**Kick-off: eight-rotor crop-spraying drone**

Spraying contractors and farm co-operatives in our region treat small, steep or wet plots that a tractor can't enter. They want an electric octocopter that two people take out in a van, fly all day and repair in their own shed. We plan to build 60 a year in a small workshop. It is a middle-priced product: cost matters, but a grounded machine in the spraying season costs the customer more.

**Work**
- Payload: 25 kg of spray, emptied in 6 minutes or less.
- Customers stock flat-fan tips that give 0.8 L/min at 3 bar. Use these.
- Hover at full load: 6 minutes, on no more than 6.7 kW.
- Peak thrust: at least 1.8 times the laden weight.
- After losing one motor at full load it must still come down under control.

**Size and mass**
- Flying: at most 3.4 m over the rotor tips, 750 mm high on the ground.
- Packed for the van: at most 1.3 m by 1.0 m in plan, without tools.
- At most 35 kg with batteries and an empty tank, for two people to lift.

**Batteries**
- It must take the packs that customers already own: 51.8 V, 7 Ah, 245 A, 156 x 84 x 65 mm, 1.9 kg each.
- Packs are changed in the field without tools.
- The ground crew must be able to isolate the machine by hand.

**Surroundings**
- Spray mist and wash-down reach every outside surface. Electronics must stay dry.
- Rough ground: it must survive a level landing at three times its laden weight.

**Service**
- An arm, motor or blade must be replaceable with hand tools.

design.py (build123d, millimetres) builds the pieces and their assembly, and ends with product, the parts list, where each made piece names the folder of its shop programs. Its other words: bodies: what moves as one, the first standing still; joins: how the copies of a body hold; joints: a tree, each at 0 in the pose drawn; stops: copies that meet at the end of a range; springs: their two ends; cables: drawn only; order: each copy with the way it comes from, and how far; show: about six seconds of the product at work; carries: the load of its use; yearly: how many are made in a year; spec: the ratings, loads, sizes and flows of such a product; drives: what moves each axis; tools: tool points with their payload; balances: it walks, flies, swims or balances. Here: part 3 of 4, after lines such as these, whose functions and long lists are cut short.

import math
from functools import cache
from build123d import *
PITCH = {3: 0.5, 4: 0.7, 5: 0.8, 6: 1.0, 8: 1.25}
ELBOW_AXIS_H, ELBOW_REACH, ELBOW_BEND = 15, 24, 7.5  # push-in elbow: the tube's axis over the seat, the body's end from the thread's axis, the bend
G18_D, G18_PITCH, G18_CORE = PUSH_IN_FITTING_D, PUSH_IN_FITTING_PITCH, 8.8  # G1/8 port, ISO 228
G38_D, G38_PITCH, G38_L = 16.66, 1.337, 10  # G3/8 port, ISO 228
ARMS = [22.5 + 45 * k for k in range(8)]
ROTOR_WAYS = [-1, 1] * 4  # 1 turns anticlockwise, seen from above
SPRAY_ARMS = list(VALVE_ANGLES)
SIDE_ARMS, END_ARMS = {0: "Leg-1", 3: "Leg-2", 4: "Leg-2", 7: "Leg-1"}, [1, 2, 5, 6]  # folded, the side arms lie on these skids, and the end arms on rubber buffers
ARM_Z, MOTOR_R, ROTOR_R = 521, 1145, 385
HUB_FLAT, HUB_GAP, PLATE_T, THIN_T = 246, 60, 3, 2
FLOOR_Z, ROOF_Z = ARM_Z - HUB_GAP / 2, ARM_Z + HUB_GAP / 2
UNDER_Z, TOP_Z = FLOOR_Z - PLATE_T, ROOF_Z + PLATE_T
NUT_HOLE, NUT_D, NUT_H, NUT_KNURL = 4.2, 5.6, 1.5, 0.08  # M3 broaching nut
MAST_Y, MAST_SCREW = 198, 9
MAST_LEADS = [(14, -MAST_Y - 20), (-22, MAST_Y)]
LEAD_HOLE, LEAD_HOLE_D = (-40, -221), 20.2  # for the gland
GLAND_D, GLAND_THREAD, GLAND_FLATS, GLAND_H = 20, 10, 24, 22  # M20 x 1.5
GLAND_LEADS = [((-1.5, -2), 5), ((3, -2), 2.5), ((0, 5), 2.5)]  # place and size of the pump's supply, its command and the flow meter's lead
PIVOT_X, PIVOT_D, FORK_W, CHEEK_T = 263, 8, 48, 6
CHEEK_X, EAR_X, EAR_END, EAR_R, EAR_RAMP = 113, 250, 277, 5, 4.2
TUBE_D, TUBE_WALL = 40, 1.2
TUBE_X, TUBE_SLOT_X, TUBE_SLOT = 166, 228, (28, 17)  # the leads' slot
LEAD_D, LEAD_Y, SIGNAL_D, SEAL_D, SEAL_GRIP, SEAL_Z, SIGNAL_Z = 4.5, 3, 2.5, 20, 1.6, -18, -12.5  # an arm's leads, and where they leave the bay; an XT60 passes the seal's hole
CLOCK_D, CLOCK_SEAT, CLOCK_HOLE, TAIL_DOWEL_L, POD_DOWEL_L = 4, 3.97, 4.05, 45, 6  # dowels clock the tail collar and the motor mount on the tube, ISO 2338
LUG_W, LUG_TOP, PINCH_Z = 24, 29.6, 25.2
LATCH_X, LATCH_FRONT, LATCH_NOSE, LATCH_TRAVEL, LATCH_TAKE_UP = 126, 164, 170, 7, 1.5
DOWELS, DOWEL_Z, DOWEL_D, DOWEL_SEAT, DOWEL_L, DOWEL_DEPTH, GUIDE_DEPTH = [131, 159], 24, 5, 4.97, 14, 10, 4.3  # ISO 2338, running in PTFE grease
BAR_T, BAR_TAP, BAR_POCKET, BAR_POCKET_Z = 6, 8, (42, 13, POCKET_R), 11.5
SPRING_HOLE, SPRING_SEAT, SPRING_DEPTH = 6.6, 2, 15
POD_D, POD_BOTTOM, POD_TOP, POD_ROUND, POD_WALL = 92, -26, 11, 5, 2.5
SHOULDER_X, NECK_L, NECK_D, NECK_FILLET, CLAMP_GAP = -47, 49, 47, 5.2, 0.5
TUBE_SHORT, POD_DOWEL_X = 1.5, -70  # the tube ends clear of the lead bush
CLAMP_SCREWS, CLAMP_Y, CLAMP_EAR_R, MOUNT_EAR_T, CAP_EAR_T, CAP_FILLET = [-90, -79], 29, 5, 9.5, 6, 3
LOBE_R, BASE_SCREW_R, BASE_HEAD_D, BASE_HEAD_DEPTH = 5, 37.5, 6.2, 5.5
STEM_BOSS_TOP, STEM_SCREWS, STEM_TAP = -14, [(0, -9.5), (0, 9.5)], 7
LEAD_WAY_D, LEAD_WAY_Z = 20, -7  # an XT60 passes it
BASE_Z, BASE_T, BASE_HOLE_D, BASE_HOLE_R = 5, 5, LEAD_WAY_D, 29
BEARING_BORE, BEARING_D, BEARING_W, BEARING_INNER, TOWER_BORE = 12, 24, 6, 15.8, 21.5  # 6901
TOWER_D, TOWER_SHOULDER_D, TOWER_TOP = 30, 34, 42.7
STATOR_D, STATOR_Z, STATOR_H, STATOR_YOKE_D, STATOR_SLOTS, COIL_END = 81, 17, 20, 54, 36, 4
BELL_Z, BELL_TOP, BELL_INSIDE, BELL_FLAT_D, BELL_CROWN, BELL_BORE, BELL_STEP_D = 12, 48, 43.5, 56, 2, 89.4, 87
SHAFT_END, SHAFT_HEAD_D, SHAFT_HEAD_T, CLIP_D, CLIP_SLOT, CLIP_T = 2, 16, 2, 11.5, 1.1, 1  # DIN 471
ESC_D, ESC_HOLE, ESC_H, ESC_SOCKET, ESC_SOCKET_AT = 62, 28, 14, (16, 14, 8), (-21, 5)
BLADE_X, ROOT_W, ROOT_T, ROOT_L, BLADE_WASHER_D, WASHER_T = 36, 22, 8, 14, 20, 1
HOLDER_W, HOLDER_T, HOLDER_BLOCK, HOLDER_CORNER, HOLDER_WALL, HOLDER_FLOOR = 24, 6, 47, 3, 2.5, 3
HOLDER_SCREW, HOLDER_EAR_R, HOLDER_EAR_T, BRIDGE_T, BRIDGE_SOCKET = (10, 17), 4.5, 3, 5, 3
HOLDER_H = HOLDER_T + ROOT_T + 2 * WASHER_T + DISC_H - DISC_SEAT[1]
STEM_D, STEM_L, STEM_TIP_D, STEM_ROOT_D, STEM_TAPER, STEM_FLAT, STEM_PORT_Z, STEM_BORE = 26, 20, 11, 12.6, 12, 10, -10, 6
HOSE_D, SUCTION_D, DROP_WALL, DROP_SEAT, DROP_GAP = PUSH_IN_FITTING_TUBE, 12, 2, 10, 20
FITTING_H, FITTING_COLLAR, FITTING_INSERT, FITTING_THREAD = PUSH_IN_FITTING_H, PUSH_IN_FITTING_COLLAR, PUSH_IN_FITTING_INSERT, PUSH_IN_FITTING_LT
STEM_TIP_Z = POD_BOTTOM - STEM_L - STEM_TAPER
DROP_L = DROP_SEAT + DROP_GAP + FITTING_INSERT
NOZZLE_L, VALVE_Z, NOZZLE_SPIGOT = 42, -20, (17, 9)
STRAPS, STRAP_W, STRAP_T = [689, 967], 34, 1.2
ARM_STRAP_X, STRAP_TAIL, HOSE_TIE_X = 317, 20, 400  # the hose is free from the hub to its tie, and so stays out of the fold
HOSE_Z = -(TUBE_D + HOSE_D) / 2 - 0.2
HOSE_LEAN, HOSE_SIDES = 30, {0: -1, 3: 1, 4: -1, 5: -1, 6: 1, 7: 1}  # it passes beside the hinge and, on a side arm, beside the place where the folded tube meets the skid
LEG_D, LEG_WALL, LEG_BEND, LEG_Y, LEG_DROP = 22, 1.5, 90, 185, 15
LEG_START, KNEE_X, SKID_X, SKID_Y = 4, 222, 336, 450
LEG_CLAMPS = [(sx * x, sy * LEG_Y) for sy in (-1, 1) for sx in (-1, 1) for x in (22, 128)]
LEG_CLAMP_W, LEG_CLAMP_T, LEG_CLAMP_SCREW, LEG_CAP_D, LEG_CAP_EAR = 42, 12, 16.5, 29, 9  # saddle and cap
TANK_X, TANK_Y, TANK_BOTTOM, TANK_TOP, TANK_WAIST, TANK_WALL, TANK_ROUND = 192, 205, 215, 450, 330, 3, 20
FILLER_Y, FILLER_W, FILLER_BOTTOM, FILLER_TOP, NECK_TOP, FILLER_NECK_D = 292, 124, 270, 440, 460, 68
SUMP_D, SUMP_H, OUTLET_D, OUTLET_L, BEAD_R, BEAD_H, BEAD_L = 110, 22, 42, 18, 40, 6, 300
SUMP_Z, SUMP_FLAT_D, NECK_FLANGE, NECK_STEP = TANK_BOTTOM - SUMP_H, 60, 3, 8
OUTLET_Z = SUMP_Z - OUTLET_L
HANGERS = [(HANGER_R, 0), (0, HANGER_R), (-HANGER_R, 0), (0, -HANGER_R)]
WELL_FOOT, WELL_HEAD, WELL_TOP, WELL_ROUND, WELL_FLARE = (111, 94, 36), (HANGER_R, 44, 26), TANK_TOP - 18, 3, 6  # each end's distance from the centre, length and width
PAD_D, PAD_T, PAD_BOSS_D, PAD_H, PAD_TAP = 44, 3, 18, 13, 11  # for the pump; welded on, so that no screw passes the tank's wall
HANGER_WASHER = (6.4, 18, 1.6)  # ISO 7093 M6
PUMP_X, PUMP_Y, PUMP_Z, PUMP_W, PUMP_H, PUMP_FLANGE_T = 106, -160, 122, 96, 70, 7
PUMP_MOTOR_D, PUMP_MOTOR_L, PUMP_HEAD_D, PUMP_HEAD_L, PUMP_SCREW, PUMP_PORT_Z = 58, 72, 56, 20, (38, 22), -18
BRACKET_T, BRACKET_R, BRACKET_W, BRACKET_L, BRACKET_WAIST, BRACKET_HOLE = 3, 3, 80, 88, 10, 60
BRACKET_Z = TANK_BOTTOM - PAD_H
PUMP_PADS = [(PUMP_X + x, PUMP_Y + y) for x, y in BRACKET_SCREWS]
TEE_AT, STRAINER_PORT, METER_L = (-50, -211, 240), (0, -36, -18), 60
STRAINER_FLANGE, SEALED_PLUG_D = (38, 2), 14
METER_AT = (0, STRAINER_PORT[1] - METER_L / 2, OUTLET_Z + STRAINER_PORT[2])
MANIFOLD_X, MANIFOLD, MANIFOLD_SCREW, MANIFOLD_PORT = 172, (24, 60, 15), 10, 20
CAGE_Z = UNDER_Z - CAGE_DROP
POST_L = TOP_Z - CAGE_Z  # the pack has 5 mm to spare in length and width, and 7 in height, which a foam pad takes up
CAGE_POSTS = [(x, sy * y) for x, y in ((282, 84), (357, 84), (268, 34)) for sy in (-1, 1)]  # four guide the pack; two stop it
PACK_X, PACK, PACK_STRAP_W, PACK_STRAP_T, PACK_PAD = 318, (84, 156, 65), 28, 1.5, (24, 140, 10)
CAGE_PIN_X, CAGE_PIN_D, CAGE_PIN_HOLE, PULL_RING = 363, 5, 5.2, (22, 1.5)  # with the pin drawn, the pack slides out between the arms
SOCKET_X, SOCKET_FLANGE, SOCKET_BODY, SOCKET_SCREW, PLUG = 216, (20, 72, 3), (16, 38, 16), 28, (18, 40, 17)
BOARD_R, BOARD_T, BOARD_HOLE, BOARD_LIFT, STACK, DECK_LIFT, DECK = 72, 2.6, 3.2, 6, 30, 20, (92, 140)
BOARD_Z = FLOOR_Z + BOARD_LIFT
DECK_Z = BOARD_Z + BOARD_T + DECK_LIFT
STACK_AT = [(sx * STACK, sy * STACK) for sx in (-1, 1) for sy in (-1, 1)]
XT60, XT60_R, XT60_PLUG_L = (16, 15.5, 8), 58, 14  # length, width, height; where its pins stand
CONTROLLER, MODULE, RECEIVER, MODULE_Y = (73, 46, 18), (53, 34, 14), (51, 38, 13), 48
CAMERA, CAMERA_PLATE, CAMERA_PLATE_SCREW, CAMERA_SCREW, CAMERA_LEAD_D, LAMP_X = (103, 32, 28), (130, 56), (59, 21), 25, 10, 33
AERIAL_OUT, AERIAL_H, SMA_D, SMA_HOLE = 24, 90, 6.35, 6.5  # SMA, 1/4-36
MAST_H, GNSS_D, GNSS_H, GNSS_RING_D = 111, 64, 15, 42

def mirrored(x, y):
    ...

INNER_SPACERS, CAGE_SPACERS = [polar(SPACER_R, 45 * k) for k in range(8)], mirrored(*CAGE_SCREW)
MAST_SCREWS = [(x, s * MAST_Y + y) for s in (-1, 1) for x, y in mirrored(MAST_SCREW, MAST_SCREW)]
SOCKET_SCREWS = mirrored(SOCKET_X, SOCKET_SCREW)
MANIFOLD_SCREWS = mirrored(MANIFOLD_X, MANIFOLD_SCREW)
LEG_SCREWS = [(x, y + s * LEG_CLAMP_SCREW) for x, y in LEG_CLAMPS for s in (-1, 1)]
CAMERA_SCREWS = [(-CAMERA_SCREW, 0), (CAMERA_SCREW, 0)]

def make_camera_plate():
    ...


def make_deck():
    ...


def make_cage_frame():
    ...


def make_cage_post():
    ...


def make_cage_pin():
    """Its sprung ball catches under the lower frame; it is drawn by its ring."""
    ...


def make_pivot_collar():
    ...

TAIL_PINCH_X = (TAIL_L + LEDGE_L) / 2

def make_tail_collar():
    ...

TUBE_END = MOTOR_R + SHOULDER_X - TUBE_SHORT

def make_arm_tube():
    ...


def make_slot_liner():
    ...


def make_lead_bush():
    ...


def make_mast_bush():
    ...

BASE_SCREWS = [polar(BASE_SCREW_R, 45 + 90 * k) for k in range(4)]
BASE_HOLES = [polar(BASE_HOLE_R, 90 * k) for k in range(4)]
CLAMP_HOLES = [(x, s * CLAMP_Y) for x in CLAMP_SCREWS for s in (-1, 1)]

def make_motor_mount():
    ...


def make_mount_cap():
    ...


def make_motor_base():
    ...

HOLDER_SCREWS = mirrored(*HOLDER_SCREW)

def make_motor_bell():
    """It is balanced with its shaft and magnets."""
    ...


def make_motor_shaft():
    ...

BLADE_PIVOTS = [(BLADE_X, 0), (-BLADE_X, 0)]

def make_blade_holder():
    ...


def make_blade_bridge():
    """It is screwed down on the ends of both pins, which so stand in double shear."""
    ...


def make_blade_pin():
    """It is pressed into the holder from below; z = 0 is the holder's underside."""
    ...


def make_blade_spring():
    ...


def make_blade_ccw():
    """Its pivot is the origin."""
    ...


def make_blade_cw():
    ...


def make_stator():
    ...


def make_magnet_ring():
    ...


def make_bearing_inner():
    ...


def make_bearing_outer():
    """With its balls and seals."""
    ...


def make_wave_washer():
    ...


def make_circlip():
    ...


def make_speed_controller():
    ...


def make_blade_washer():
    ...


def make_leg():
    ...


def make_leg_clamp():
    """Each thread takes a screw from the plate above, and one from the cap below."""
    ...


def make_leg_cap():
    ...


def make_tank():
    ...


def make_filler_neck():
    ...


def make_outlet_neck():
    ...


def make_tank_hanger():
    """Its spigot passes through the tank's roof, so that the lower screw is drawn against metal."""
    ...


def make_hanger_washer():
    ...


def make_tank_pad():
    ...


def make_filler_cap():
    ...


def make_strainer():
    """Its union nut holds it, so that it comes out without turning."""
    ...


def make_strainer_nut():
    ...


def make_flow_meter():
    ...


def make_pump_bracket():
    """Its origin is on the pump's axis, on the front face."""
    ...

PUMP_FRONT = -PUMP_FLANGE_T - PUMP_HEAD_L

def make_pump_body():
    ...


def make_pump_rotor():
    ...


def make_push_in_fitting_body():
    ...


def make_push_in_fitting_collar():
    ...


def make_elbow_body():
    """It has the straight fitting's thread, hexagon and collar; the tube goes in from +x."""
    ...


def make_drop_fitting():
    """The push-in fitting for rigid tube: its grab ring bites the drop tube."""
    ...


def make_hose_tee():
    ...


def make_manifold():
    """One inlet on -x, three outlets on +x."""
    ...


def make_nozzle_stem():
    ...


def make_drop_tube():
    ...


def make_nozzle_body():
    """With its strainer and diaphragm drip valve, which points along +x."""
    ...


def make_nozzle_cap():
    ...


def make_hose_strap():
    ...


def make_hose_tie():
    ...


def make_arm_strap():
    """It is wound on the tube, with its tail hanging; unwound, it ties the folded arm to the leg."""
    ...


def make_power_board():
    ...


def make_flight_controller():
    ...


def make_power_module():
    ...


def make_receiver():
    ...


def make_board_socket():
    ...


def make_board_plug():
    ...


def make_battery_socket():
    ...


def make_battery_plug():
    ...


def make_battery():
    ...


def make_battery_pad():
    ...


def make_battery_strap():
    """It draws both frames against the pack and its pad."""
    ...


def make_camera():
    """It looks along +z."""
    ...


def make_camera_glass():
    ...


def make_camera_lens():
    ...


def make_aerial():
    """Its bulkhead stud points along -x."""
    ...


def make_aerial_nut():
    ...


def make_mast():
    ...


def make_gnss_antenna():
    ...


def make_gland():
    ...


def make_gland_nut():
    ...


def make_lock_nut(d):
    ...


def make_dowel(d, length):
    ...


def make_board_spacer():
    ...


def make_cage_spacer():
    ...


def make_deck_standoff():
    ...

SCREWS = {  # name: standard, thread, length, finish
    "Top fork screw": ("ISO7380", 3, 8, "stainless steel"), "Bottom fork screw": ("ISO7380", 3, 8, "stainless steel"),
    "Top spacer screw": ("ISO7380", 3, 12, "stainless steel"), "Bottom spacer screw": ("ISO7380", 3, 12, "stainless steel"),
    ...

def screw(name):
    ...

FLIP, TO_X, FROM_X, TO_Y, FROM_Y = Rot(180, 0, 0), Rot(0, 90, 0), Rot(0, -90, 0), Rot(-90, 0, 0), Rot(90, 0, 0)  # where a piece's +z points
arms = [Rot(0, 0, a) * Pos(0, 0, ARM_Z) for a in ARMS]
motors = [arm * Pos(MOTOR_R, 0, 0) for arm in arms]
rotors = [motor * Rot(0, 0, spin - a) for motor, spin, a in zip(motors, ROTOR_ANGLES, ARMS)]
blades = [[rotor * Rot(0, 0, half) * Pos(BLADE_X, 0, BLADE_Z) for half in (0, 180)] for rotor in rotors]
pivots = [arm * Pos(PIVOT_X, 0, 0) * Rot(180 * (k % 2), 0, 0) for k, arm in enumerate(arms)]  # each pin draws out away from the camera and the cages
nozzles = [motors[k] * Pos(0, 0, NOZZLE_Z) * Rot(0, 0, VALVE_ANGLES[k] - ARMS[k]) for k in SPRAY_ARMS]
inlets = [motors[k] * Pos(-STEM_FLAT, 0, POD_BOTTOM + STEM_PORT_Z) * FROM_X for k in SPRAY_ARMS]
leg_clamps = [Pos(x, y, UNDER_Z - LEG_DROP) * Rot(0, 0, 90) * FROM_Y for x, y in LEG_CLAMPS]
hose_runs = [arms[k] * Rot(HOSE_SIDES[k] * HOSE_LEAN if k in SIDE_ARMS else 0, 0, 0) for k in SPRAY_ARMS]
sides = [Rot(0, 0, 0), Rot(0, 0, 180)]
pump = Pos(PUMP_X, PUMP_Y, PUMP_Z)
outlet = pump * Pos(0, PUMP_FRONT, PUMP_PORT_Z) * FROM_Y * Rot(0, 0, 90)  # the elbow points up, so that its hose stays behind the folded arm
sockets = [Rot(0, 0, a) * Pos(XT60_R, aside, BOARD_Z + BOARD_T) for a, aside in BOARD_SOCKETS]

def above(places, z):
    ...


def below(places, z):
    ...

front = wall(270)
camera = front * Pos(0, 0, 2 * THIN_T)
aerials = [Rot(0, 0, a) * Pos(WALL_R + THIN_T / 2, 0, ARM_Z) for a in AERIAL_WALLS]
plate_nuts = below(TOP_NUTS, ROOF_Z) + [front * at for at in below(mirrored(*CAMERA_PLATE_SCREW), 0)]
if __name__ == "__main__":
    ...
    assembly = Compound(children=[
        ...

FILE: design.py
        *[arm * make_arm_tube() for arm in arms],  # Arm tube
        *[arm * Pos(TUBE_SLOT_X, 0, 0) * make_slot_liner() for arm in arms],  # Slot liner
        *[arm * Pos(PIVOT_X, 0, 0) * make_pivot_collar() for arm in arms],  # Pivot collar
        *[arm * Pos(TUBE_X, 0, 0) * make_tail_collar() for arm in arms],  # Tail collar
        *[arm * Pos(TUBE_X + TAIL_PINCH_X, -TAIL_DOWEL_L / 2, 0) * TO_Y * make_dowel(CLOCK_D, TAIL_DOWEL_L) for arm in arms],  # Tail dowel
        *[arm * Pos(x, LUG_W / 2, z) * TO_Y * screw("Pinch screw") for arm in arms for x, z in ((PIVOT_X, -PINCH_Z), (TUBE_X + TAIL_PINCH_X, PINCH_Z))],  # Pinch screw
        *[motor * make_motor_mount() for motor in motors],  # Motor mount
        *[motor * Pos(POD_DOWEL_X, 0, -NECK_D / 2) * make_dowel(CLOCK_D, POD_DOWEL_L) for motor in motors],  # Mount dowel
        *[motor * make_mount_cap() for motor in motors],  # Mount cap
        *[motor * at * screw("Clamp screw") for motor in motors for at in above(CLAMP_HOLES, CAP_EAR_T)],  # Clamp screw
        *[motor * Pos(0, 0, POD_BOTTOM + POD_WALL) * make_speed_controller() for motor in motors],  # Speed controller
        *[motor * make_motor_base() for motor in motors],  # Motor base
        *[motor * at * make_lead_bush() for motor in motors for at in (Pos(SHOULDER_X, 0, LEAD_WAY_Z) * FROM_X, Pos(*BASE_HOLES[0], BASE_Z) * FLIP)],  # Lead bush
        *[motor * at * screw("Base screw") for motor in motors for at in below(BASE_SCREWS, POD_BOTTOM + BASE_HEAD_DEPTH)],  # Base screw
        *[motor * make_stator() for motor in motors],  # Stator
        *[motor * Pos(0, 0, z) * make_bearing_outer() for motor in motors for z in (BASE_Z, TOWER_TOP - BEARING_W)],  # Bearing outer ring
        *[rotor * Pos(0, 0, z) * make_bearing_inner() for rotor in rotors for z in (BASE_Z, TOWER_TOP - BEARING_W)],  # Bearing inner ring
        *[rotor * make_motor_bell() for rotor in rotors],  # Motor bell
        *[rotor * make_magnet_ring() for rotor in rotors],  # Magnet ring
        *[rotor * make_motor_shaft() for rotor in rotors],  # Motor shaft
        *[rotor * Pos(0, 0, TOWER_TOP) * make_wave_washer() for rotor in rotors],  # Wave washer
        *[rotor * Pos(0, 0, BASE_Z - CLIP_T) * make_circlip() for rotor in rotors],  # Circlip
        *[rotor * Pos(0, 0, BELL_TOP) * make_blade_holder() for rotor in rotors],  # Blade holder
        *[rotor * at * screw("Holder screw") for rotor in rotors for at in above(HOLDER_SCREWS, BELL_TOP + HOLDER_EAR_T)],  # Holder screw
        *[rotor * Pos(0, 0, BELL_TOP + HOLDER_H) * make_blade_bridge() for rotor in rotors],  # Blade bridge
        *[at * make_blade_cw() for pair in blades[0::2] for at in pair],  # Blade CW
        *[at * make_blade_ccw() for pair in blades[1::2] for at in pair],  # Blade CCW
        *[at * Pos(0, 0, z) * make_blade_washer() for pair in blades for z in (-ROOT_T / 2 - WASHER_T, ROOT_T / 2) for at in pair],  # Blade washer
        *[at * Pos(0, 0, ROOT_T / 2 + WASHER_T) * make_blade_spring() for pair in blades for at in pair],  # Blade spring
        *[rotor * at * make_blade_pin() for rotor in rotors for at in above(BLADE_PIVOTS, BELL_TOP)],  # Blade pin
        *[rotor * at * screw("Blade bolt") for rotor in rotors for at in above(BLADE_PIVOTS, BELL_TOP + HOLDER_H + BRIDGE_T)],  # Blade bolt

        *[motors[k] * Pos(0, 0, POD_BOTTOM) * make_nozzle_stem() for k in SPRAY_ARMS],  # Nozzle stem
        *[motors[k] * at * screw("Stem screw") for k in SPRAY_ARMS for at in below(STEM_SCREWS, POD_BOTTOM - STEM_L)],  # Stem screw
        *[motors[k] * Pos(0, 0, STEM_TIP_Z + DROP_SEAT - DROP_L) * make_drop_tube() for k in SPRAY_ARMS],  # Drop tube
        *[at * make_drop_fitting() for at in nozzles],  # Drop fitting
        *[at * make_push_in_fitting_collar() for at in nozzles],  # Drop collar
        *[at * make_push_in_fitting_body() for at in inlets],  # Fitting body
        *[at * make_push_in_fitting_collar() for at in inlets],  # Fitting collar
        *[at * make_nozzle_body() for at in nozzles],  # Nozzle body
        *[at * Pos(0, 0, -NOZZLE_L) * make_nozzle_cap() for at in nozzles],  # Nozzle cap
        *[run * Pos(x, 0, 0) * make_hose_strap() for run in hose_runs for x in STRAPS],  # Hose strap
        *[run * Pos(HOSE_TIE_X, 0, 0) * make_hose_tie() for run in hose_runs],  # Hose tie
        *[arms[k] * Pos(ARM_STRAP_X, 0, 0) * make_arm_strap() for k in SPRAY_ARMS],  # Arm strap

        *[side * make_leg() for side in sides],  # Leg
        *[at * make_leg_clamp() for at in leg_clamps],  # Leg clamp
        *[at * screw("Leg screw") for at in above(LEG_SCREWS, FLOOR_Z)],  # Leg screw
        *[at * make_leg_cap() for at in leg_clamps],  # Leg cap
        *[at * screw("Leg pinch screw") for at in below(LEG_SCREWS, UNDER_Z - LEG_DROP - LEG_CAP_EAR)],  # Leg pinch screw
        Pos(0, 0, 0) * make_tank(),  # Tank-1
        *[at * make_tank_pad() for at in below(PUMP_PADS, TANK_BOTTOM)],  # Tank pad
        *[at * make_tank_hanger() for at in above(HANGERS, UNDER_Z)],  # Tank hanger
        *[at * screw("Hanger screw") for at in above(HANGERS, FLOOR_Z)],  # Hanger screw
        *[at * make_hanger_washer() for at in below(HANGERS, WELL_TOP)],  # Hanger washer
        *[at * screw("Tank screw") for at in below(HANGERS, WELL_TOP - HANGER_WASHER[2])],  # Tank screw
        Pos(0, FILLER_Y, FILLER_TOP) * make_filler_neck(),  # Filler neck-1
        Pos(0, 0, SUMP_Z) * FLIP * make_outlet_neck(),  # Outlet neck-1
        Pos(0, FILLER_Y, NECK_TOP) * FLIP * make_filler_cap(),  # Filler cap-1
        Pos(0, 0, OUTLET_Z) * make_strainer(),  # Strainer-1
        Pos(0, 0, OUTLET_Z - STRAINER_FLANGE[1]) * make_strainer_nut(),  # Strainer nut-1
        Pos(METER_AT) * make_flow_meter(),  # Flow meter-1
        pump * make_pump_bracket(),  # Pump bracket-1
        *[at * screw("Bracket screw") for at in below(PUMP_PADS, BRACKET_Z - BRACKET_T)],  # Bracket screw
        pump * make_pump_body(),  # Pump body-1
        pump * make_pump_rotor(),  # Pump rotor-1
        *[pump * Pos(x, -PUMP_FLANGE_T, z) * FROM_Y * screw("Pump screw") for x, z in mirrored(*PUMP_SCREW)],  # Pump screw
        *[pump * Pos(x, BRACKET_T, z) * TO_Y * make_lock_nut(4) for x, z in mirrored(*PUMP_SCREW)],  # Pump nut
        outlet * make_elbow_body(),  # Elbow body-1
        outlet * Pos(ELBOW_REACH - FITTING_H, 0, ELBOW_AXIS_H) * TO_X * make_push_in_fitting_collar(),  # Elbow collar-1
        Pos(TEE_AT) * make_hose_tee(),  # Hose tee-1
        *[side * Pos(MANIFOLD_X, 0, UNDER_Z) * make_manifold() for side in sides],  # Manifold
        *[at * screw("Manifold screw") for at in below(MANIFOLD_SCREWS, UNDER_Z - MANIFOLD[2])],  # Manifold screw
        *[at * make_lock_nut(3) for at in above(MANIFOLD_SCREWS, FLOOR_Z)],  # Manifold nut
        Pos(*LEAD_HOLE, UNDER_Z) * FLIP * make_gland(),  # Gland-1
        Pos(*LEAD_HOLE, FLOOR_Z) * make_gland_nut(),  # Gland nut-1

        *[side * Pos(0, 0, z) * make_cage_frame() for z in (CAGE_Z - PLATE_T, TOP_Z) for side in sides],  # Cage frame
        *[at * make_cage_spacer() for at in above(CAGE_SPACERS, CAGE_Z)],  # Cage spacer
        *[at * screw("Cage screw") for at in below(CAGE_SPACERS, CAGE_Z - PLATE_T)],  # Cage screw
        *[side * at * make_cage_post() for side in sides for at in above(CAGE_POSTS, CAGE_Z)],  # Cage post
        *[side * at * screw("Post screw") for places in (below(CAGE_POSTS, CAGE_Z - PLATE_T), above(CAGE_POSTS, TOP_Z + PLATE_T)) for side in sides for at in places],  # Post screw
        *[side * Pos(PACK_X, 0, CAGE_Z) * make_battery() for side in sides],  # Battery
        *[side * Pos(PACK_X, 0, TOP_Z) * make_battery_pad() for side in sides],  # Battery pad
        *[side * Pos(CAGE_PIN_X, 0, TOP_Z + PLATE_T) * make_cage_pin() for side in sides],  # Cage pin
        *[side * Pos(PACK_X, 0, CAGE_Z + POST_L / 2) * make_battery_strap() for side in sides],  # Battery strap
        *[side * Pos(SOCKET_X, 0, TOP_Z) * make_battery_socket() for side in sides],  # Battery socket
        *[side * Pos(SOCKET_X, 0, TOP_Z + SOCKET_FLANGE[2]) * make_battery_plug() for side in sides],  # Battery plug
        *[at * screw("Socket screw") for at in above(SOCKET_SCREWS, TOP_Z + SOCKET_FLANGE[2])],  # Socket screw
        Pos(0, 0, BOARD_Z) * make_power_board(),  # Power board-1
        *[at * make_board_spacer() for at in above(STACK_AT, FLOOR_Z)],  # Board spacer
        *[at * screw("Board screw") for at in below(STACK_AT, UNDER_Z)],  # Board screw
        *[at * make_deck_standoff() for at in above(STACK_AT, BOARD_Z + BOARD_T)],  # Deck standoff
        *[at * make_board_socket() for at in sockets],  # Board socket
        *[at * Pos(XT60[0], 0, XT60[2] / 2) * make_board_plug() for at in sockets],  # Board plug
        Pos(0, 0, DECK_Z) * make_deck(),  # Deck-1
        *[at * screw("Deck screw") for at in above(STACK_AT, DECK_Z + THIN_T)],  # Deck screw
        Pos(0, 0, DECK_Z + THIN_T) * make_flight_controller(),  # Flight controller-1
        Pos(0, -MODULE_Y, DECK_Z + THIN_T) * make_power_module(),  # Power module-1
        Pos(0, MODULE_Y, DECK_Z + THIN_T) * make_receiver(),  # Receiver-1
        front * Pos(0, 0, THIN_T) * make_camera_plate(),  # Camera plate-1
        *[camera * at * screw("Camera plate screw") for at in above(mirrored(*CAMERA_PLATE_SCREW), 0)],  # Camera plate screw
        camera * make_camera(),  # Camera-1
        camera * Pos(0, 0, CAMERA[2] - 2) * make_camera_glass(),  # Camera glass-1
        camera * Pos(0, 0, CAMERA[2] - 4) * make_camera_lens(),  # Camera lens-1
        *[front * at * screw("Camera screw") for at in below(CAMERA_SCREWS, THIN_T)],  # Camera screw
        *[at * make_aerial() for at in aerials],  # Aerial
        *[at * Pos(-THIN_T, 0, 0) * FROM_X * make_aerial_nut() for at in aerials],  # Aerial nut
        *[Pos(0, s * MAST_Y, TOP_Z) * make_mast() for s in (-1, 1)],  # Mast
        *[at * screw("Mast screw") for at in above(MAST_SCREWS, TOP_Z + 3)],  # Mast screw
        *[Pos(0, s * MAST_Y, TOP_Z + MAST_H) * make_gnss_antenna() for s in (-1, 1)],  # GNSS antenna
        *[at * make_mast_bush() for at in above(MAST_LEADS, TOP_Z)],  # Mast bush
    ])


# ---------------------------------------------------------------- the product

X, Y, Z = (1, 0, 0), (0, 1, 0), (0, 0, 1)
BACK_X, BACK_Y, BACK_Z = (-1, 0, 0), (0, -1, 0), (0, 0, -1)
ORANGE, BLACK, SILVER, CARBON, TANK_WHITE = "#d97a14 anodised", "#1d1f29 anodised", "#d6dae6 anodised", "#33353f plastic", "#e6e9f4 plastic"
AL, HARD_AL, LAMINATE, STAINLESS = "aluminium 6061-T6", "aluminium 7075-T6", "phenolic laminate", "stainless steel 304"


def point(place, x=0, y=0, z=0):
    return [round(v, 3) for v in (place * Pos(x, y, z)).position]


def way(place, direction):
    return [round(v, 6) for v in (place * Pos(direction)).position - place.position]


def copies(name, count, k=0):
    """The k-th set of so many copies."""
    return [f"{name}-{k * count + j + 1}" for j in range(count)]


def one(name, k=0):
    return f"{name}-{k + 1}"


def blade_name(k, j):
    return one("Blade CCW" if ROTOR_WAYS[k] > 0 else "Blade CW", k // 2 * 2 + j)


def thread(male, d, start, end, pitch=None):
    return {"male": male, "d": d, "pitch": pitch or PITCH[d], "from": list(start), "to": list(end)}


def made(name, material, finish, **more):
    return {name: {"folder": name.lower().replace(" ", "_"), "material": material, "finish": finish, **more}}


def bought(name, what, material, finish, grams, **more):
    return {name: {"bought": what, "material": material, "finish": finish, "grams": grams, **more}}


MOTOR = "frameless brushless outrunner motor 8120, 100 KV, 52 V, 30 A in moving air and 60 A peak, 36 slots, 42 magnets"

PUMP = "brushless motor 52 V 60 W with PWM driver, sealed plug and diaphragm pump head, 5 L/min, 10 bar"
STRAINER = "tank outlet strainer with gasket, G3/8 elbow and union nut"
FITTING = "push-in pneumatic fitting G1/8, 8 mm tube, straight, 10 bar"
ELBOW = "push-in swivel elbow G1/8 for 8 mm hose, nickel-plated brass, 10 bar"
DROP_FITTING = "push-in fitting G1/8 for rigid 8 mm tube, with stainless grab ring"
G18_STUD = thread(True, G18_D, (0, 0, 0), (0, 0, -FITTING_THREAD), G18_PITCH)
CAMERA_UNIT = "first-person camera with two LED lamps, 12 V 4 W"
SPACER = "aluminium round spacer M3 x 6, plain, outside 6"
AERIAL = "2.4 GHz whip aerial with SMA bulkhead elbow"
pieces = {
    **made("Bottom plate", HARD_AL, BLACK), **made("Top plate", LAMINATE, CARBON), **made("Hub lid", LAMINATE, CARBON), **made("Lid gasket", "foam", "black rubber"),
    **made("Hub wall", LAMINATE, CARBON), **made("Aerial wall", LAMINATE, CARBON), **made("Front wall", LAMINATE, CARBON),
    **made("Camera plate", LAMINATE, CARBON), **made("Deck", LAMINATE, CARBON), **made("Cage frame", LAMINATE, CARBON),
    **made("Hub spacer", AL, BLACK), **made("Cage post", AL, BLACK),
    **made("Fork cheek", AL, ORANGE), **made("Spring bar", AL, ORANGE), **made("Latch", AL, ORANGE),
    **made("Pivot collar", AL, ORANGE), **made("Tail collar", AL, ORANGE),
    **made("Latch spring", STAINLESS, "stainless steel"), **made("Pivot pin", STAINLESS, "stainless steel"), **made("Blade pin", STAINLESS, "stainless steel"),
    **made("Arm tube", HARD_AL, "#30344a anodised"),
    **made("Motor mount", AL, BLACK), **made("Mount cap", AL, BLACK), **made("Motor base", AL, BLACK), **made("Motor bell", AL, BLACK),
    **made("Motor shaft", STAINLESS, "stainless steel"), **made("Blade holder", AL, BLACK), **made("Blade bridge", AL, BLACK),
    **made("Nozzle stem", AL, BLACK), **made("Drop tube", "stainless steel 316", "stainless steel"),
    **made("Leg", AL, SILVER), **made("Leg clamp", AL, BLACK), **made("Leg cap", AL, BLACK),
    **made("Tank", "HDPE", TANK_WHITE),
    **made("Tank hanger", AL, BLACK), **made("Pump bracket", "aluminium 5052-H32", BLACK), **made("Power board", "FR4", "green"),
    **{name: {"bought": f"{standard} M{d}x{length}", "finish": finish} for name, (standard, d, length, finish) in SCREWS.items()},
    "Pump nut": {"bought": "ISO10511 M4", "finish": "stainless steel"}, "Manifold nut": {"bought": "ISO10511 M3", "finish": "stainless steel"},
    **bought("Plate nut", "broaching nut M3 for laminate, knurled shank, hole 4.2", "stainless steel", "stainless steel", 0.3, threads=[thread(False, 3, (0, 0, NUT_H), (0, 0, -NUT_H))]),
    **bought("Cage pin", "detent pin 5 x 78 with ring, stainless", "stainless steel", "stainless steel", 15),
    **bought("Lead bush", "rubber lead bush for a 20 mm hole, bore 17, slit", "rubber EPDM", "black rubber", 0.7),
    **bought("Lead seal", "slit rubber seal for three leads, for a 20 mm hole", "rubber EPDM", "black rubber", 2.5),
    **bought("Lead tie", "cable tie 3.6 x 140, nylon, 180 N", "PA6", "black plastic", 0.4, flexible=True),
    **bought("Hose tie", "cable tie 3.6 x 200, nylon, 180 N", "PA6", "black plastic", 0.8, flexible=True),
    **bought("Fold buffer", "rubber edge buffer, U section for 3 mm plate, nose 10, 80 Shore A, cut to length", "rubber EPDM", "black rubber", 5),
    **bought("Mast bush", "rubber lead bush for a 10 mm hole, bore 2.5, slit", "rubber EPDM", "black rubber", 0.5),
    **bought("Slot liner", "rubber edge strip, 1 thick, cut to length", "rubber EPDM", "black rubber", 0.3),
    **{name: {"bought": f"ISO2338 {d}x{length}", "finish": "stainless steel"}
       for name, d, length in (("Latch dowel", DOWEL_D, DOWEL_L), ("Tail dowel", CLOCK_D, TAIL_DOWEL_L), ("Mount dowel", CLOCK_D, POD_DOWEL_L))},
    "Bearing outer ring": {"bought": "BEARING 6901"}, "Bearing inner ring": {"bought": "BEARING 6901"},
    **bought("Stator", MOTOR, "copper", "copper", 390), **bought("Magnet ring", MOTOR, "steel", "nickel", 145),
    **bought("Speed controller", "potted field-oriented motor controller 52 V, limited to 60 A, with sealed three-pole motor plug and socket", "aluminium", "black plastic", 75),
    **bought("Wave washer", "wave spring washer 12 x 18 x 0.2, for 12 mm shaft, 25 N at 1.1 high", "spring steel", "bright steel", 0.22, flexible=True),
    **bought("Circlip", "shaft circlip DIN 471 12 x 1, groove 11.5 x 1.1", "spring steel", "blackened steel", 0.5),
    **bought("Blade CW", "folding propeller blade 30 x 9 in, clockwise, carbon-filled nylon, with 8 mm steel bush", "PA6-GF30", "#343a5c plastic", 70),
    **bought("Blade CCW", "folding propeller blade 30 x 9 in, anticlockwise, carbon-filled nylon, with 8 mm steel bush", "PA6-GF30", "#343a5c plastic", 70),
    **bought("Blade washer", "glass-filled PTFE friction washer 8.2 x 20 x 1", "PTFE", "black plastic", 0.6),
    **bought("Blade spring", "disc spring DIN 2093 C, 16 x 8.2 x 0.4, 154 N, stainless", "stainless spring steel 301", "stainless steel", 0.47, flexible=True),
    **bought("Pivot bush", "flanged plain bush 8 x 10 x 4, flange 15, plastic", "PA6-GF30", "black plastic", 0.3),
    **bought("Fitting body", FITTING, "brass", "nickel", 16.3, threads=[G18_STUD]), **bought("Fitting collar", FITTING, "pom", "#1f48b0 plastic", 0.42),
    **bought("Drop fitting", DROP_FITTING, "brass", "nickel", 17, threads=[G18_STUD]), **bought("Drop collar", DROP_FITTING, "pom", "#1f48b0 plastic", 0.42),
    **bought("Nozzle body", "spray nozzle body G1/8 with strainer and FKM diaphragm drip valve", "PP", "black plastic", 26,
             threads=[thread(False, G18_D, (0, 0, 0), (0, 0, -FITTING_THREAD - 1), G18_PITCH),
                      thread(True, NOZZLE_SPIGOT[0], (0, 0, -NOZZLE_L - NOZZLE_SPIGOT[1]), (0, 0, -NOZZLE_L), 1.5)]),
    **bought("Nozzle cap", "flat-fan spray tip 110-02 in its cap, 0.8 L/min at 3 bar", "acetal (POM)", "#f2cf1d plastic", 9,
             threads=[thread(False, NOZZLE_SPIGOT[0], (0, 0, 0), (0, 0, -NOZZLE_SPIGOT[1]), 1.5)]),
    **bought("Hose strap", "hook-and-loop strap, 34 wide", "fabric", "#1b1c28 plastic", 3), **bought("Arm strap", "hook-and-loop strap, 34 wide, with pull tail", "fabric", "#1b1c28 plastic", 4),
    **bought("Battery pad", "self-adhesive foam strip 24 x 10 with a slip film, cut to length", "foam", "black rubber", 3),
    **bought("Battery strap", "hook-and-loop battery strap, 28 wide", "fabric", "#24263a plastic", 14),
    **bought("Tank pad", "spin-weld mounting pad, 44 across, with a blind M6 brass thread moulded in", "HDPE", TANK_WHITE, 10,
             threads=[thread(False, 6, (0, 0, PAD_H), (0, 0, PAD_H - PAD_TAP))]),
    **bought("Filler neck", "spin-weld tank neck, 68 mm thread", "HDPE", TANK_WHITE, 28, threads=[thread(True, FILLER_NECK_D, (0, 0, NECK_TOP - FILLER_TOP), (0, 0, NECK_FLANGE), 4)]),
    **bought("Outlet neck", "spin-weld tank neck, 42 mm thread", "HDPE", TANK_WHITE, 15, threads=[thread(True, OUTLET_D, (0, 0, OUTLET_L), (0, 0, NECK_FLANGE), 3)]),
    **bought("Hanger washer", "wide stainless washer for M6, ISO 7093", "stainless steel", "stainless steel", 2.8),
    **bought("Filler cap", "vented tank cap, 68 mm, with gasket", "HDPE", "black plastic", 32, threads=[thread(False, FILLER_NECK_D, (0, 0, 0), (0, 0, 14), 4)]),
    **bought("Strainer", STRAINER, "PP", "black plastic", 22, threads=[thread(False, G38_D, STRAINER_PORT, (0, STRAINER_PORT[1] + G38_L + 2, STRAINER_PORT[2]), G38_PITCH)]),
    **bought("Strainer nut", STRAINER, "PP", "black plastic", 12, threads=[thread(False, OUTLET_D, (0, 0, 0), (0, 0, 14), 3)]),
    **bought("Flow meter", "turbine flow meter, G3/8 to 12 mm hose, 5 V, with sealed plug", "acetal (POM)", "black plastic", 40,
             threads=[thread(True, G38_D, (0, METER_L / 2, 0), (0, METER_L / 2 + G38_L, 0), G38_PITCH)]),
    **bought("Pump body", PUMP, "PA6-GF30", "#16171f plastic", 300, threads=[thread(False, G18_D, (0, PUMP_FRONT, PUMP_PORT_Z), (0, PUMP_FRONT + 9, PUMP_PORT_Z), G18_PITCH)]),
    **bought("Pump rotor", PUMP, "steel", "stainless steel", 110),
    **bought("Elbow body", ELBOW, "brass", "nickel", 34, threads=[G18_STUD]), **bought("Elbow collar", ELBOW, "pom", "#1f48b0 plastic", 0.42),
    **bought("Hose tee", "push-in tee for 8 mm hose", "PBT-GF30", "#16204a plastic", 9),
    **bought("Manifold", "push-in manifold, one to three, for 8 mm hose", "PBT-GF30", "black plastic", 28),
    **bought("Gland", "nylon gland M20 x 1.5 with a slit three-lead seal, IP68", "PA6", "black plastic", 12, threads=[thread(True, GLAND_D, (0, 0, 0), (0, 0, -GLAND_THREAD), 1.5)]),
    **bought("Gland nut", "nylon locknut M20 x 1.5", "PA6", "black plastic", 2, threads=[thread(False, GLAND_D, (0, 0, 0), (0, 0, 5), 1.5)]),
    **bought("Battery", "lithium battery pack 14S 51.8 V 7 Ah 35C, 245 A, sleeved, with thermistor and a protection board that only warns in flight", "PVC", "#d9deee plastic", 1900),
    **bought("Battery socket", "keyed panel socket, two 10 mm pins, 250 A", "PA6", "#f0bf45 plastic", 34),
    **bought("Battery plug", "keyed anti-spark angle plug, two 10 mm pins, 250 A", "PA6", "#f0bf45 plastic", 30),
    **bought("Board socket", "board socket XT60PW, 60 A", "PA6", "#f0bf45 plastic", 4), **bought("Board plug", "plug XT60, 60 A", "PA6", "#f0bf45 plastic", 4),
    **bought("Board spacer", SPACER, "aluminium", "aluminium", 0.3), **bought("Cage spacer", SPACER, "aluminium", BLACK, 0.3),
    **bought("Deck standoff", "aluminium round spacer M3 x 20, threaded, outside 6", "aluminium", "aluminium", 1.2, threads=[thread(False, 3, (0, 0, 0), (0, 0, DECK_LIFT))]),
    **bought("Flight controller", "agricultural flight controller 5 V 3 W, with gyroscopes, accelerometers, barometer, pump output and flow input", "aluminium", BLACK, 87),
    **bought("Power module", "power module 60 V to 5 V and 12 V, 15 W, with fuse", "aluminium", BLACK, 41),
    **bought("Receiver", "radio receiver 2.4 GHz with telemetry and video link, 12 V 2 W", "ABS", "dark grey plastic", 17),
    **bought("Camera", CAMERA_UNIT, "aluminium", "#dfe2ee paint", 85, threads=[thread(False, 3, (x, y, 0), (x, y, 8)) for x, y in CAMERA_SCREWS]),
    **bought("Camera glass", CAMERA_UNIT, "acrylic", "black plastic", 2), **bought("Camera lens", CAMERA_UNIT, "glass", "black plastic", 2),
    **bought("Aerial", AERIAL, "ABS", "black plastic", 14, threads=[thread(True, SMA_D, (-8, 0, 0), (0, 0, 0), 0.706)]),
    **bought("Aerial nut", "SMA panel nut 1/4-36", "brass", "brass", 0.4, threads=[thread(False, SMA_D, (0, 0, 0), (0, 0, 2), 0.706)]),
    **bought("Mast", "antenna mast with cross foot, 111 high", "aluminium", BLACK, 20),
    **bought("GNSS antenna", "GNSS antenna with compass, 5 V 0.5 W", "ABS", "white plastic", 45),
}

ARM_PIECES = {"Arm tube": 1, "Pivot collar": 1, "Tail collar": 1, "Pinch screw": 2, "Motor mount": 1, "Mount cap": 1, "Clamp screw": 4,
              "Speed controller": 1, "Motor base": 1, "Base screw": 4, "Stator": 1, "Bearing outer ring": 2, "Slot liner": 1, "Lead bush": 2, "Tail dowel": 1, "Mount dowel": 1}
SPRAY_PIECES = {"Nozzle stem": 1, "Stem screw": 2, "Drop tube": 1, "Drop fitting": 1, "Drop collar": 1, "Fitting body": 1, "Fitting collar": 1, "Nozzle body": 1, "Nozzle cap": 1,
                "Hose strap": 2, "Hose tie": 1, "Arm strap": 1}
ROTOR_PIECES = {"Bearing inner ring": 2, "Motor bell": 1, "Magnet ring": 1, "Motor shaft": 1, "Wave washer": 1, "Circlip": 1,
                "Blade holder": 1, "Holder screw": 4, "Blade bridge": 1, "Blade washer": 4, "Blade spring": 2, "Blade pin": 2, "Blade bolt": 2}


def set_of(table, k):
    return [name for piece, count in table.items() for name in copies(piece, count, k)]


def straps(n):
    return [*copies("Hose strap", 2, n), one("Hose tie", n), one("Arm strap", n)]


def fitting(n):
    return [one("Fitting body", n), one("Fitting collar", n)]


def skid_angle(bearing):
    """How far a side arm folds before its tube lies on the skid."""
    c = abs(math.cos(math.radians(bearing)))
    out, down = SKID_X - PIVOT_X * c, ARM_Z - LEG_D / 2
    seen = math.atan2(down, out) - math.asin((TUBE_D + LEG_D) / 2 / math.hypot(out, down))
    return round(math.degrees(math.atan(math.tan(seen) * c)), 2)


corner = (HOLDER_BLOCK / 2 - HOLDER_CORNER - BLADE_X, HOLDER_W / 2 - HOLDER_CORNER)
BLADE_FOLD = round(math.degrees(math.atan2(corner[1], corner[0]) - math.asin((ROOT_W / 2 + HOLDER_CORNER) / math.hypot(*corner))), 1)
FOLDS = [f"{'side' if k in SIDE_ARMS else 'end'} fold {k + 1}" for k in range(8)]  # folded, the arms pass below the feet: the aircraft is picked up for it

bodies, joints, stops, springs, drives, joins = {"frame": ["Bottom plate-1"]}, [], [], [], [], []
for k, (arm, motor) in enumerate(zip(arms, motors)):
    n = k + 1
    bodies[f"arm {n}"] = set_of(ARM_PIECES, k)
    bodies[f"latch {n}"] = [one("Latch", k), *copies("Latch dowel", 4, k)]
    bodies[f"rotor {n}"] = set_of(ROTOR_PIECES, k)
    fold = skid_angle(ARMS[k]) if k in SIDE_ARMS else 90
    joints += [
        {"name": f"latch {n}", "type": "slide", "on": "frame", "moves": f"latch {n}", "at": point(arm, DOWELS[0], 0, DOWEL_Z), "axis": way(arm, BACK_X), "range": [0, LATCH_TRAVEL]},
        {"name": FOLDS[k], "type": "hinge", "on": "frame", "moves": f"arm {n}", "at": point(arm, PIVOT_X), "axis": way(arm, Y), "range": [0, fold],
         "after": {f"latch {n}": LATCH_TRAVEL}, "holds_by": [one("Latch", k), one("Tail collar", k)], "lifted": True},
        {"name": f"rotor {n}", "type": "hinge", "on": f"arm {n}", "moves": f"rotor {n}", "at": point(motor, z=BELL_Z), "axis": Z}]
    stops += [{"joint": f"latch {n}", "at": 0, "between": [one("Latch", k), one("Tail collar", k)]},
              {"joint": f"latch {n}", "at": LATCH_TRAVEL, "between": [one("Latch", k), one("Spring bar", k)]},
              {"joint": FOLDS[k], "at": 0, "between": [one("Tail collar", k), "Bottom plate-1"]},
              {"joint": FOLDS[k], "at": fold, "between": [one("Arm tube", k), SIDE_ARMS[k] if k in SIDE_ARMS else one("Fold buffer", END_ARMS.index(k))]}]
    for j, blade in enumerate(blades[k]):
        name = f"blade {n}{'ab'[j]}"
        bodies[name] = [blade_name(k, j)]
        joints.append({"name": name, "type": "hinge", "on": f"rotor {n}", "moves": name, "at": point(blade), "axis": Z, "range": [-BLADE_FOLD, BLADE_FOLD],
                       "holds_by": [one("Blade washer", 4 * k + 2 + j), blade_name(k, j)]})
        stops += [{"joint": name, "at": s * BLADE_FOLD, "between": [blade_name(k, j), one("Blade holder", k)]} for s in (-1, 1)]
    springs.append({"copy": one("Latch spring", k), "from": ["frame", point(arm, CHEEK_X + BAR_T - SPRING_SEAT, 0, DOWEL_Z)],
                    "to": [f"latch {n}", point(arm, LATCH_X + SPRING_DEPTH, 0, DOWEL_Z)]})
    drives.append({"joint": f"rotor {n}", "by": [one("Stator", k), one("Magnet ring", k)], "rated": 2.8, "peak": 5.3, "speed": 4600 * 6})
    joins += [[one(a, k), one(b, k), how] for a, b, how in (
        ("Pivot collar", "Arm tube", "clamp"), ("Tail collar", "Arm tube", "clamp"), ("Mount cap", "Arm tube", "clamp"), ("Motor mount", "Arm tube", "clamp"),
        ("Speed controller", "Motor mount", "glue"), ("Stator", "Motor base", "press"), ("Magnet ring", "Motor bell", "glue"), ("Motor shaft", "Motor bell", "press"),
        ("Tail dowel", "Tail collar", "press"), ("Mount dowel", "Motor mount", "press"), ("Lead seal", "Spring bar", "press"))]
    joins += [[name, one(seat, k), "press"] for piece, count, seat in (("Latch dowel", 4, "Latch"), ("Bearing outer ring", 2, "Motor base"), ("Blade pin", 2, "Blade holder"))
              for name in copies(piece, count, k)]
    joins += [[name, one(seat, k), "press"] for name, seat in zip(copies("Lead bush", 2, k), ("Motor mount", "Motor base"))]
    joins += [[bush, cheek, "press"] for bush, cheek in zip(copies("Pivot bush", 2, k), copies("Fork cheek", 2, k))]
    joins += [[one("Circlip", k), one("Motor shaft", k), "snap"], [one("Slot liner", k), one("Arm tube", k), "glue"], [one("Lead tie", k), "Bottom plate-1", "tie"]]
for n, k in enumerate(SPRAY_ARMS):
    bodies[f"arm {k + 1}"] += set_of(SPRAY_PIECES, n)
    joins += [[one("Drop tube", n), one("Nozzle stem", n), "glue"], [one("Drop fitting", n), one("Drop tube", n), "press"]]  # the fitting's grab ring bites
    joins += [[strap, one("Arm tube", k), "tie"] for strap in straps(n)]  # hook and loop
bodies["pump rotor"] = ["Pump rotor-1"]
joints.append({"name": "pump", "type": "hinge", "on": "frame", "moves": "pump rotor", "at": point(pump), "axis": Y})
drives.append({"joint": "pump", "by": ["Pump body-1", "Pump rotor-1"], "rated": 0.2, "peak": 0.6, "speed": 3000 * 6})
TOP_NUT_NAMES, FRONT_NUT_NAMES = (copies("Plate nut", len(plate_nuts))[part] for part in (slice(-4), slice(-4, None)))
joins += [[name, seat, "press"] for names, seat in ((TOP_NUT_NAMES + copies("Mast bush", 2), "Top plate-1"), (FRONT_NUT_NAMES, "Front wall-1")) for name in names]
joins += [[name, "Bottom plate-1", "glue"] for name in (*copies("Hub wall", 5), *copies("Aerial wall", 2), "Front wall-1", *copies("Fold buffer", 4))]
joins += [[one(half, n), one("Leg", int(x < 0)), "clamp"] for n, (x, _) in enumerate(LEG_CLAMPS) for half in ("Leg clamp", "Leg cap")]
joins += [[name, "Tank-1", "weld"] for name in ("Filler neck-1", "Outlet neck-1", *copies("Tank pad", 4))]
joins += [[one("Board socket", n), "Power board-1", "solder"] for n in range(len(sockets))]
joins += [[name, "Deck-1", "glue"] for name in ("Flight controller-1", "Power module-1", "Receiver-1")]  # by adhesive foam pads
joins += [[one("GNSS antenna", n), one("Mast", n), "glue"] for n in (0, 1)]  # by an adhesive foam pad
joins += [[one(f"{at} plug", n), one(f"{at} socket", n), "press"] for at, count in (("Board", len(sockets)), ("Battery", 2)) for n in range(count)]  # sprung contacts, pulled by hand
joins += [[one("Battery strap", n), one("Cage frame", n + 2), "tie"] for n in (0, 1)]  # hook and loop
joins += [[one("Battery pad", n), one("Cage frame", n + 2), "glue"] for n in (0, 1)]
joins += [[one("Cage pin", n), one("Cage frame", n), "snap"] for n in (0, 1)]
joins += [[one("Battery", n), one("Cage frame", n), "rests"] for n in (0, 1)]  # posts, pin and upper frame shut it in, and pad and strap take up the play


def put(names, direction=None, travel=0, place=Location()):
    step = {"put": [names] if isinstance(names, str) else names}
    return {**step, "from": way(place, direction), "travel": travel} if direction else step


def fork_group(k):
    arm, (left, right), (left_screw, right_screw) = arms[k], copies("Fork cheek", 2, k), copies("Bar screw", 2, k)
    return {"group": f"fork {k + 1}", "steps": [
        put(one("Latch", k)), put(copies("Latch dowel", 2, 2 * k), BACK_Y, 15, arm), put(copies("Latch dowel", 2, 2 * k + 1), Y, 15, arm),
        put(one("Latch spring", k), BACK_X, 15, arm), put(one("Spring bar", k), BACK_X, 15, arm),
        put(left, BACK_Y, 15, arm), put(left_screw, BACK_Y, 15, arm), put(right, Y, 15, arm), put(right_screw, Y, 15, arm),
        put(one("Pivot bush", 2 * k), Y, 8, arm), put(one("Pivot bush", 2 * k + 1), BACK_Y, 8, arm)]}


def arm_groups(k):
    arm, n = arms[k], k + 1
    lower, upper = zip(copies("Bearing outer ring", 2, k), copies("Bearing inner ring", 2, k))
    return [
        {"group": f"bell {n}", "steps": [put(one("Motor bell", k)), put(one("Motor shaft", k), Z, 55), put(one("Magnet ring", k), BACK_Z, 45)]},
        {"group": f"motor {n}", "steps": [put(one("Motor base", k)), put(one("Stator", k), Z, 35), put(list(lower), BACK_Z, 10), put(list(upper), Z, 10),
                                          put(one("Wave washer", k), Z, 5), put(f"@bell {n}", Z, 45), put(one("Circlip", k), BACK_Z, 8), put(one("Lead bush", 2 * k + 1), BACK_Z, 8)]},
        {"group": f"pod {n}", "steps": [put(one("Motor mount", k)), put(one("Mount dowel", k), BACK_Z, 10), put(one("Lead bush", 2 * k), BACK_X, 8, arm), put(one("Speed controller", k), Z, 40),
                                        put(f"@motor {n}", Z, 15), put(copies("Base screw", 4, k), BACK_Z, 35)]},
        {"group": f"arm {n}", "steps": [
            put(one("Arm tube", k)), put(one("Pivot collar", k), BACK_X, 120, arm), put(one("Tail collar", k), BACK_X, 30, arm), put(one("Tail dowel", k), Y, 50, arm),
            put(copies("Pinch screw", 2, k), Y, 35, arm), put(one("Slot liner", k), BACK_Z, 10), put(f"@pod {n}", BACK_Z, 80), put(one("Mount cap", k), Z, 55),
            put(copies("Clamp screw", 4, k), Z, 25)]}]


def nozzle_steps(n, k):
    return [{"group": f"nozzle {n + 1}", "steps": [
        put(one("Nozzle stem", n)), put(one("Drop tube", n), BACK_Z, 15), put(fitting(n), BACK_X, 12, arms[k]),
        put([one("Drop fitting", n), one("Drop collar", n)], BACK_Z, 25),
        put(one("Nozzle body", n), BACK_Z, 12), put(one("Nozzle cap", n), BACK_Z, 15)]},
        put(f"@nozzle {n + 1}", BACK_Z, 12), put(copies("Stem screw", 2, n), BACK_Z, 26), {"put": straps(n), "in_place": "wound"}]


def rotor_steps(k):
    washers = copies("Blade washer", 4, k)
    return [{"group": f"holder {k + 1}", "steps": [put(one("Blade holder", k)), put(copies("Blade pin", 2, k), BACK_Z, 25)]},
            put(f"@holder {k + 1}", Z, 10), put(copies("Holder screw", 4, k), Z, 25), put(washers[:2], Z, 15), put([blade_name(k, 0), blade_name(k, 1)], Z, 30),
            put(washers[2:], Z, 10), put(copies("Blade spring", 2, k), Z, 10), put(one("Blade bridge", k), Z, 10), put(copies("Blade bolt", 2, k), Z, 15)]


order = [
    *[fork_group(k) for k in range(8)],
    *[group for k in range(8) for group in arm_groups(k)],
    {"group": "tank", "steps": [
        put("Tank-1"), put("Filler neck-1", Z, 10), put("Outlet neck-1", BACK_Z, 10), put(copies("Tank pad", 4), BACK_Z, 15),
        put("Filler cap-1", Z, 20), put(["Strainer-1", "Strainer nut-1"], BACK_Z, 40), put("Flow meter-1", BACK_Y, 20), put("Pump bracket-1", BACK_Z, 40), put(copies("Bracket screw", 4), BACK_Z, 20),
        put(["Pump body-1", "Pump rotor-1"], BACK_Y, 80), put(copies("Pump screw", 4), BACK_Y, 25), put(copies("Pump nut", 4), Y, 12),
        put(["Elbow body-1", "Elbow collar-1"], BACK_Y, 12)]},
    {"group": "board", "steps": [put("Power board-1"), put(copies("Board socket", len(sockets)), Z, 10)]},
    {"group": "deck", "steps": [put("Deck-1"), put(["Flight controller-1", "Power module-1", "Receiver-1"], Z, 20)]},
    {"group": "camera", "steps": [put("Camera plate-1"), put(["Camera-1", "Camera glass-1", "Camera lens-1"], BACK_Y, 15), put(copies("Camera screw", 2), Y, 15)]},
    {"group": "front", "steps": [put("Front wall-1"), put(FRONT_NUT_NAMES, Y, 10)]},
    *[{"group": f"aerial {n + 1}", "steps": [put(one("Aerial wall", n)), put(one("Aerial", n), X, 12, at), put(one("Aerial nut", n), BACK_X, 10, at)]} for n, at in enumerate(aerials)],
    {"group": "top", "steps": [put("Top plate-1"), put(TOP_NUT_NAMES, BACK_Z, 10)]},
    *[{"group": f"cage top {n + 1}", "steps": [put(one("Cage frame", n + 2)), put(one("Battery pad", n), BACK_Z, 15)]} for n in (0, 1)],
    put("Bottom plate-1"), *[put(one("Fold buffer", n), X, 60, arms[k]) for n, k in enumerate(END_ARMS)],
    put([f"@fork {k + 1}" for k in range(8)], Z, 20), put(copies("Bottom fork screw", 64), BACK_Z, 12),
    put(copies("Hub spacer", 12), Z, 70), put(copies("Bottom spacer screw", 8), BACK_Z, 15),
    put(copies("Cage spacer", 4), BACK_Z, 10), put(copies("Cage frame", 2), BACK_Z, 10), put(copies("Cage screw", 4), BACK_Z, 25),
    put(copies("Manifold", 2), BACK_Z, 10), put(copies("Manifold screw", 4), BACK_Z, 30), put(copies("Manifold nut", 4), Z, 10), put("Gland-1", BACK_Z, 15), put("Gland nut-1", Z, 15),
    put(copies("Board screw", 4), BACK_Z, 20), put(copies("Board spacer", 4), Z, 20), put("@board", Z, 70), put(copies("Deck standoff", 4), Z, 15),
    put(copies("Leg clamp", 8), BACK_Z, 10), put(copies("Leg screw", 16), Z, 15), put(copies("Tank hanger", 4), BACK_Z, 10), put(copies("Hanger screw", 4), Z, 15),
    put(copies("Leg", 2), BACK_Z, 40), put(copies("Leg cap", 8), BACK_Z, 20), put(copies("Leg pinch screw", 16), BACK_Z, 20),
    put("@tank", BACK_Z, 490), put(copies("Hanger washer", 4), BACK_Z, 230), put(copies("Tank screw", 4), BACK_Z, 240), put("Hose tee-1", BACK_Y, 40),
    # The arms are pinned, and their leads threaded, plugged, sealed and tied, while the hub is open. In service the deck lifts out through the lid's opening
    *[step for k, (arm, at) in enumerate(zip(arms, pivots)) for step in (put(f"@arm {k + 1}", X, 220, arm), put(one("Pivot pin", k), Y, 62, at), put(one("Pivot screw", k), BACK_Y, 14, at))],
    *[put(one("Lead seal", k), BACK_X, 10, arm) for k, arm in enumerate(arms)], *[put(one("Board plug", n), X, 9, at) for n, at in enumerate(sockets)],
    {"put": copies("Lead tie", 8), "in_place": "tied"}, put("@deck", Z, 50), put(copies("Deck screw", 4), Z, 25),
    put(copies("Hub wall", 5), Z, 70), put(["@front", "@aerial 1", "@aerial 2"], Z, 70), put("@top", Z, 25), put(copies("Top fork screw", 64), Z, 12),
    put("@camera", BACK_Y, 10), put(copies("Camera plate screw", 4), BACK_Y, 35),
    put(copies("Cage post", 12), Z, 80), put(copies("Post screw", 12), BACK_Z, 15),
    put(["@cage top 1", "@cage top 2"], Z, 20), put(copies("Top spacer screw", 12), Z, 15), put(copies("Post screw", 12, 1), Z, 15),
    put(copies("Mast", 2), Z, 10), put(copies("Mast screw", 8), Z, 20), put(copies("GNSS antenna", 2), Z, 10), put(copies("Mast bush", 2), Z, 10),
    put(copies("Battery socket", 2), Z, 20), put(copies("Socket screw", 4), Z, 15),
    put("Lid gasket-1", Z, 10), put("Hub lid-1", Z, 10), put(copies("Lid screw", 8), Z, 12),
    *[step for n, k in enumerate(SPRAY_ARMS) for step in nozzle_steps(n, k)],
    *[step for k in range(8) for step in rotor_steps(k)],
    *[put(one("Battery", n), X, 100, side) for n, side in enumerate(sides)],
    {"put": copies("Battery strap", 2), "in_place": "wound"}, put(copies("Cage pin", 2), Z, 90), put(copies("Battery plug", 2), Z, 16),
]


def cable(d, finish, corners, body="frame", after=None):
    """A run through corners, each rounded as far as its legs allow; after: (corner, body) from which it lies on another body."""
    corners, through = [Vector(*c) for c in corners], []
    legs = [(b - a) for a, b in zip(corners, corners[1:])]
    half = [0, *(math.tan(math.radians(a.get_angle(b)) / 2) for a, b in zip(legs, legs[1:])), 0]
    room = [leg.length / max(half[i] + half[i + 1], 1e-6) for i, leg in enumerate(legs)]
    for i, at in enumerate(corners):
        owner = after[1] if after and i >= after[0] else body
        reach = half[i] * min(room[max(i - 1, 0):i + 1] + [8 * d])
        for sign, leg in ([(-1, legs[i - 1])] if i else []) + ([(1, legs[i])] if i < len(legs) else []):
            spot = at + leg.normalized() * (sign * reach)
            if not through or (spot - Vector(*through[-1][1])).length > 0.5:
                through.append([owner, [round(v, 2) for v in spot], [round(v, 4) for v in leg.normalized()]])
    return {"d": d, "finish": finish, "through": through}


RED, BLACK_LEAD, HOSE = "red rubber", "black rubber", "#e4e4ec plastic"
BOARD_TOP, MODULE_Z = BOARD_Z + BOARD_T, DECK_Z + THIN_T
PLUG_END, PLUG_Z = XT60_R + XT60[0] + XT60_PLUG_L / 2, BOARD_TOP + XT60[2] / 2
PUMP_LEAD, COMMAND_LEAD, METER_LEAD = [(LEAD_HOLE[0] + x, LEAD_HOLE[1] + y) for (x, y), _ in GLAND_LEADS]
FC_Z, FC_TOP, LOFT_Z, GLAND_END = MODULE_Z + CONTROLLER[2] / 2, MODULE_Z + CONTROLLER[2], ROOF_Z - 3, UNDER_Z - GLAND_H
SLACK = [(330, -11), (356, 35), (388, -35), (420, 35), (452, -35), (484, 35), (516, -35), (548, 35), (574, -11)]  # a wave in the tube gives the 45 mm that the fold draws out


def arm_cables(k):
    arm, body, floor, esc = arms[k], f"arm {k + 1}", (LEAD_D - HUB_GAP) / 2 + 0.2, MOTOR_R - ESC_D / 2
    out = []
    for y, finish in ((LEAD_Y, RED), (-LEAD_Y, BLACK_LEAD)):
        run = [(PLUG_END, SEAL_Z), (130, SEAL_Z), (152, floor), (213, floor), (239, -11), *SLACK, (TUBE_END - 20, -11), (esc, -12)]
        out.append(cable(LEAD_D, finish, [point(arm, x, y, z) for x, z in run], after=(4, body)))
    side, row = (1 if k in (0, 1, 6, 7) else -1), [5, 15, 15, 5, -5, -15, -15, -5][k]
    run = [(84, 0, 12), (104, 0, SIGNAL_Z), (130, 0, SIGNAL_Z), (154, 0, floor + 2), (211, 0, floor + 2), (237, 0, -7), (280, 0, -6), (298, 8, -6), (316, 8, -11),
           *[(x, 7, z) for x, z in SLACK], (595, 8, -5), (630, 0, -5), (TUBE_END + 4, 0, -5), (esc, 0, -10.5)]
    start = [(side * CONTROLLER[0] / 2, row, FC_Z), (side * 50, row, FC_Z)]
    out.append(cable(SIGNAL_D, "grey rubber", start + [point(arm, *p) for p in run], after=(7, body)))
    level = POD_BOTTOM + POD_WALL + ESC_H + ESC_SOCKET[2] / 2
    for s in (-1, 0, 1):  # the phase leads loop round the shaft, so that the motor can be lifted and unplugged
        x, y, hole = ESC_SOCKET_AT[0] + 4 * s, -22 + 3.5 * s, BASE_HOLE_R - 4 * s
        run = [(x, ESC_SOCKET_AT[1] - ESC_SOCKET[1] / 2, level), (x, y, level), (hole - 16, y, level), (hole, 0, level), (hole, 0, STATOR_Z - COIL_END)]
        out.append(cable(3, BLACK_LEAD, [point(motors[k], *p) for p in run], body))
    return out


def arm_hose(k):
    side, lean, run = (1 if k in (0, 6, 7) else -1), HOSE_SIDES[k], hose_runs[SPRAY_ARMS.index(k)]
    row, z = {0: 1, 3: 1, 7: 0, 4: 0, 6: -1, 5: -1}[k] * MANIFOLD_PORT, UNDER_Z - MANIFOLD[2] / 2
    start = [(side * (MANIFOLD_X + MANIFOLD[0] / 2), row, z), (side * (221 if row == 0 else 209), row, z)]
    if row < 0:
        start += [(side * 205, -110, 462), (side * 180, -LEG_Y, 448), point(arms[k], 270, 30 * lean, -62)]
    else:
        start += [point(arms[k], 238, 30 * lean, -54), point(arms[k], 296, 22 * lean, -46)]
    port = POD_BOTTOM + STEM_PORT_Z
    along = [point(run, x, 0, HOSE_Z) for x in (HOSE_TIE_X - 45, HOSE_TIE_X - 10, STRAPS[-1] + STRAP_W)]
    end = [point(motors[k], x, 0, port) for x in (-65, -STEM_FLAT - FITTING_H - FITTING_COLLAR)]
    return cable(HOSE_D, BLACK_LEAD, start + along + end, after=(len(start), f"arm {k + 1}"))
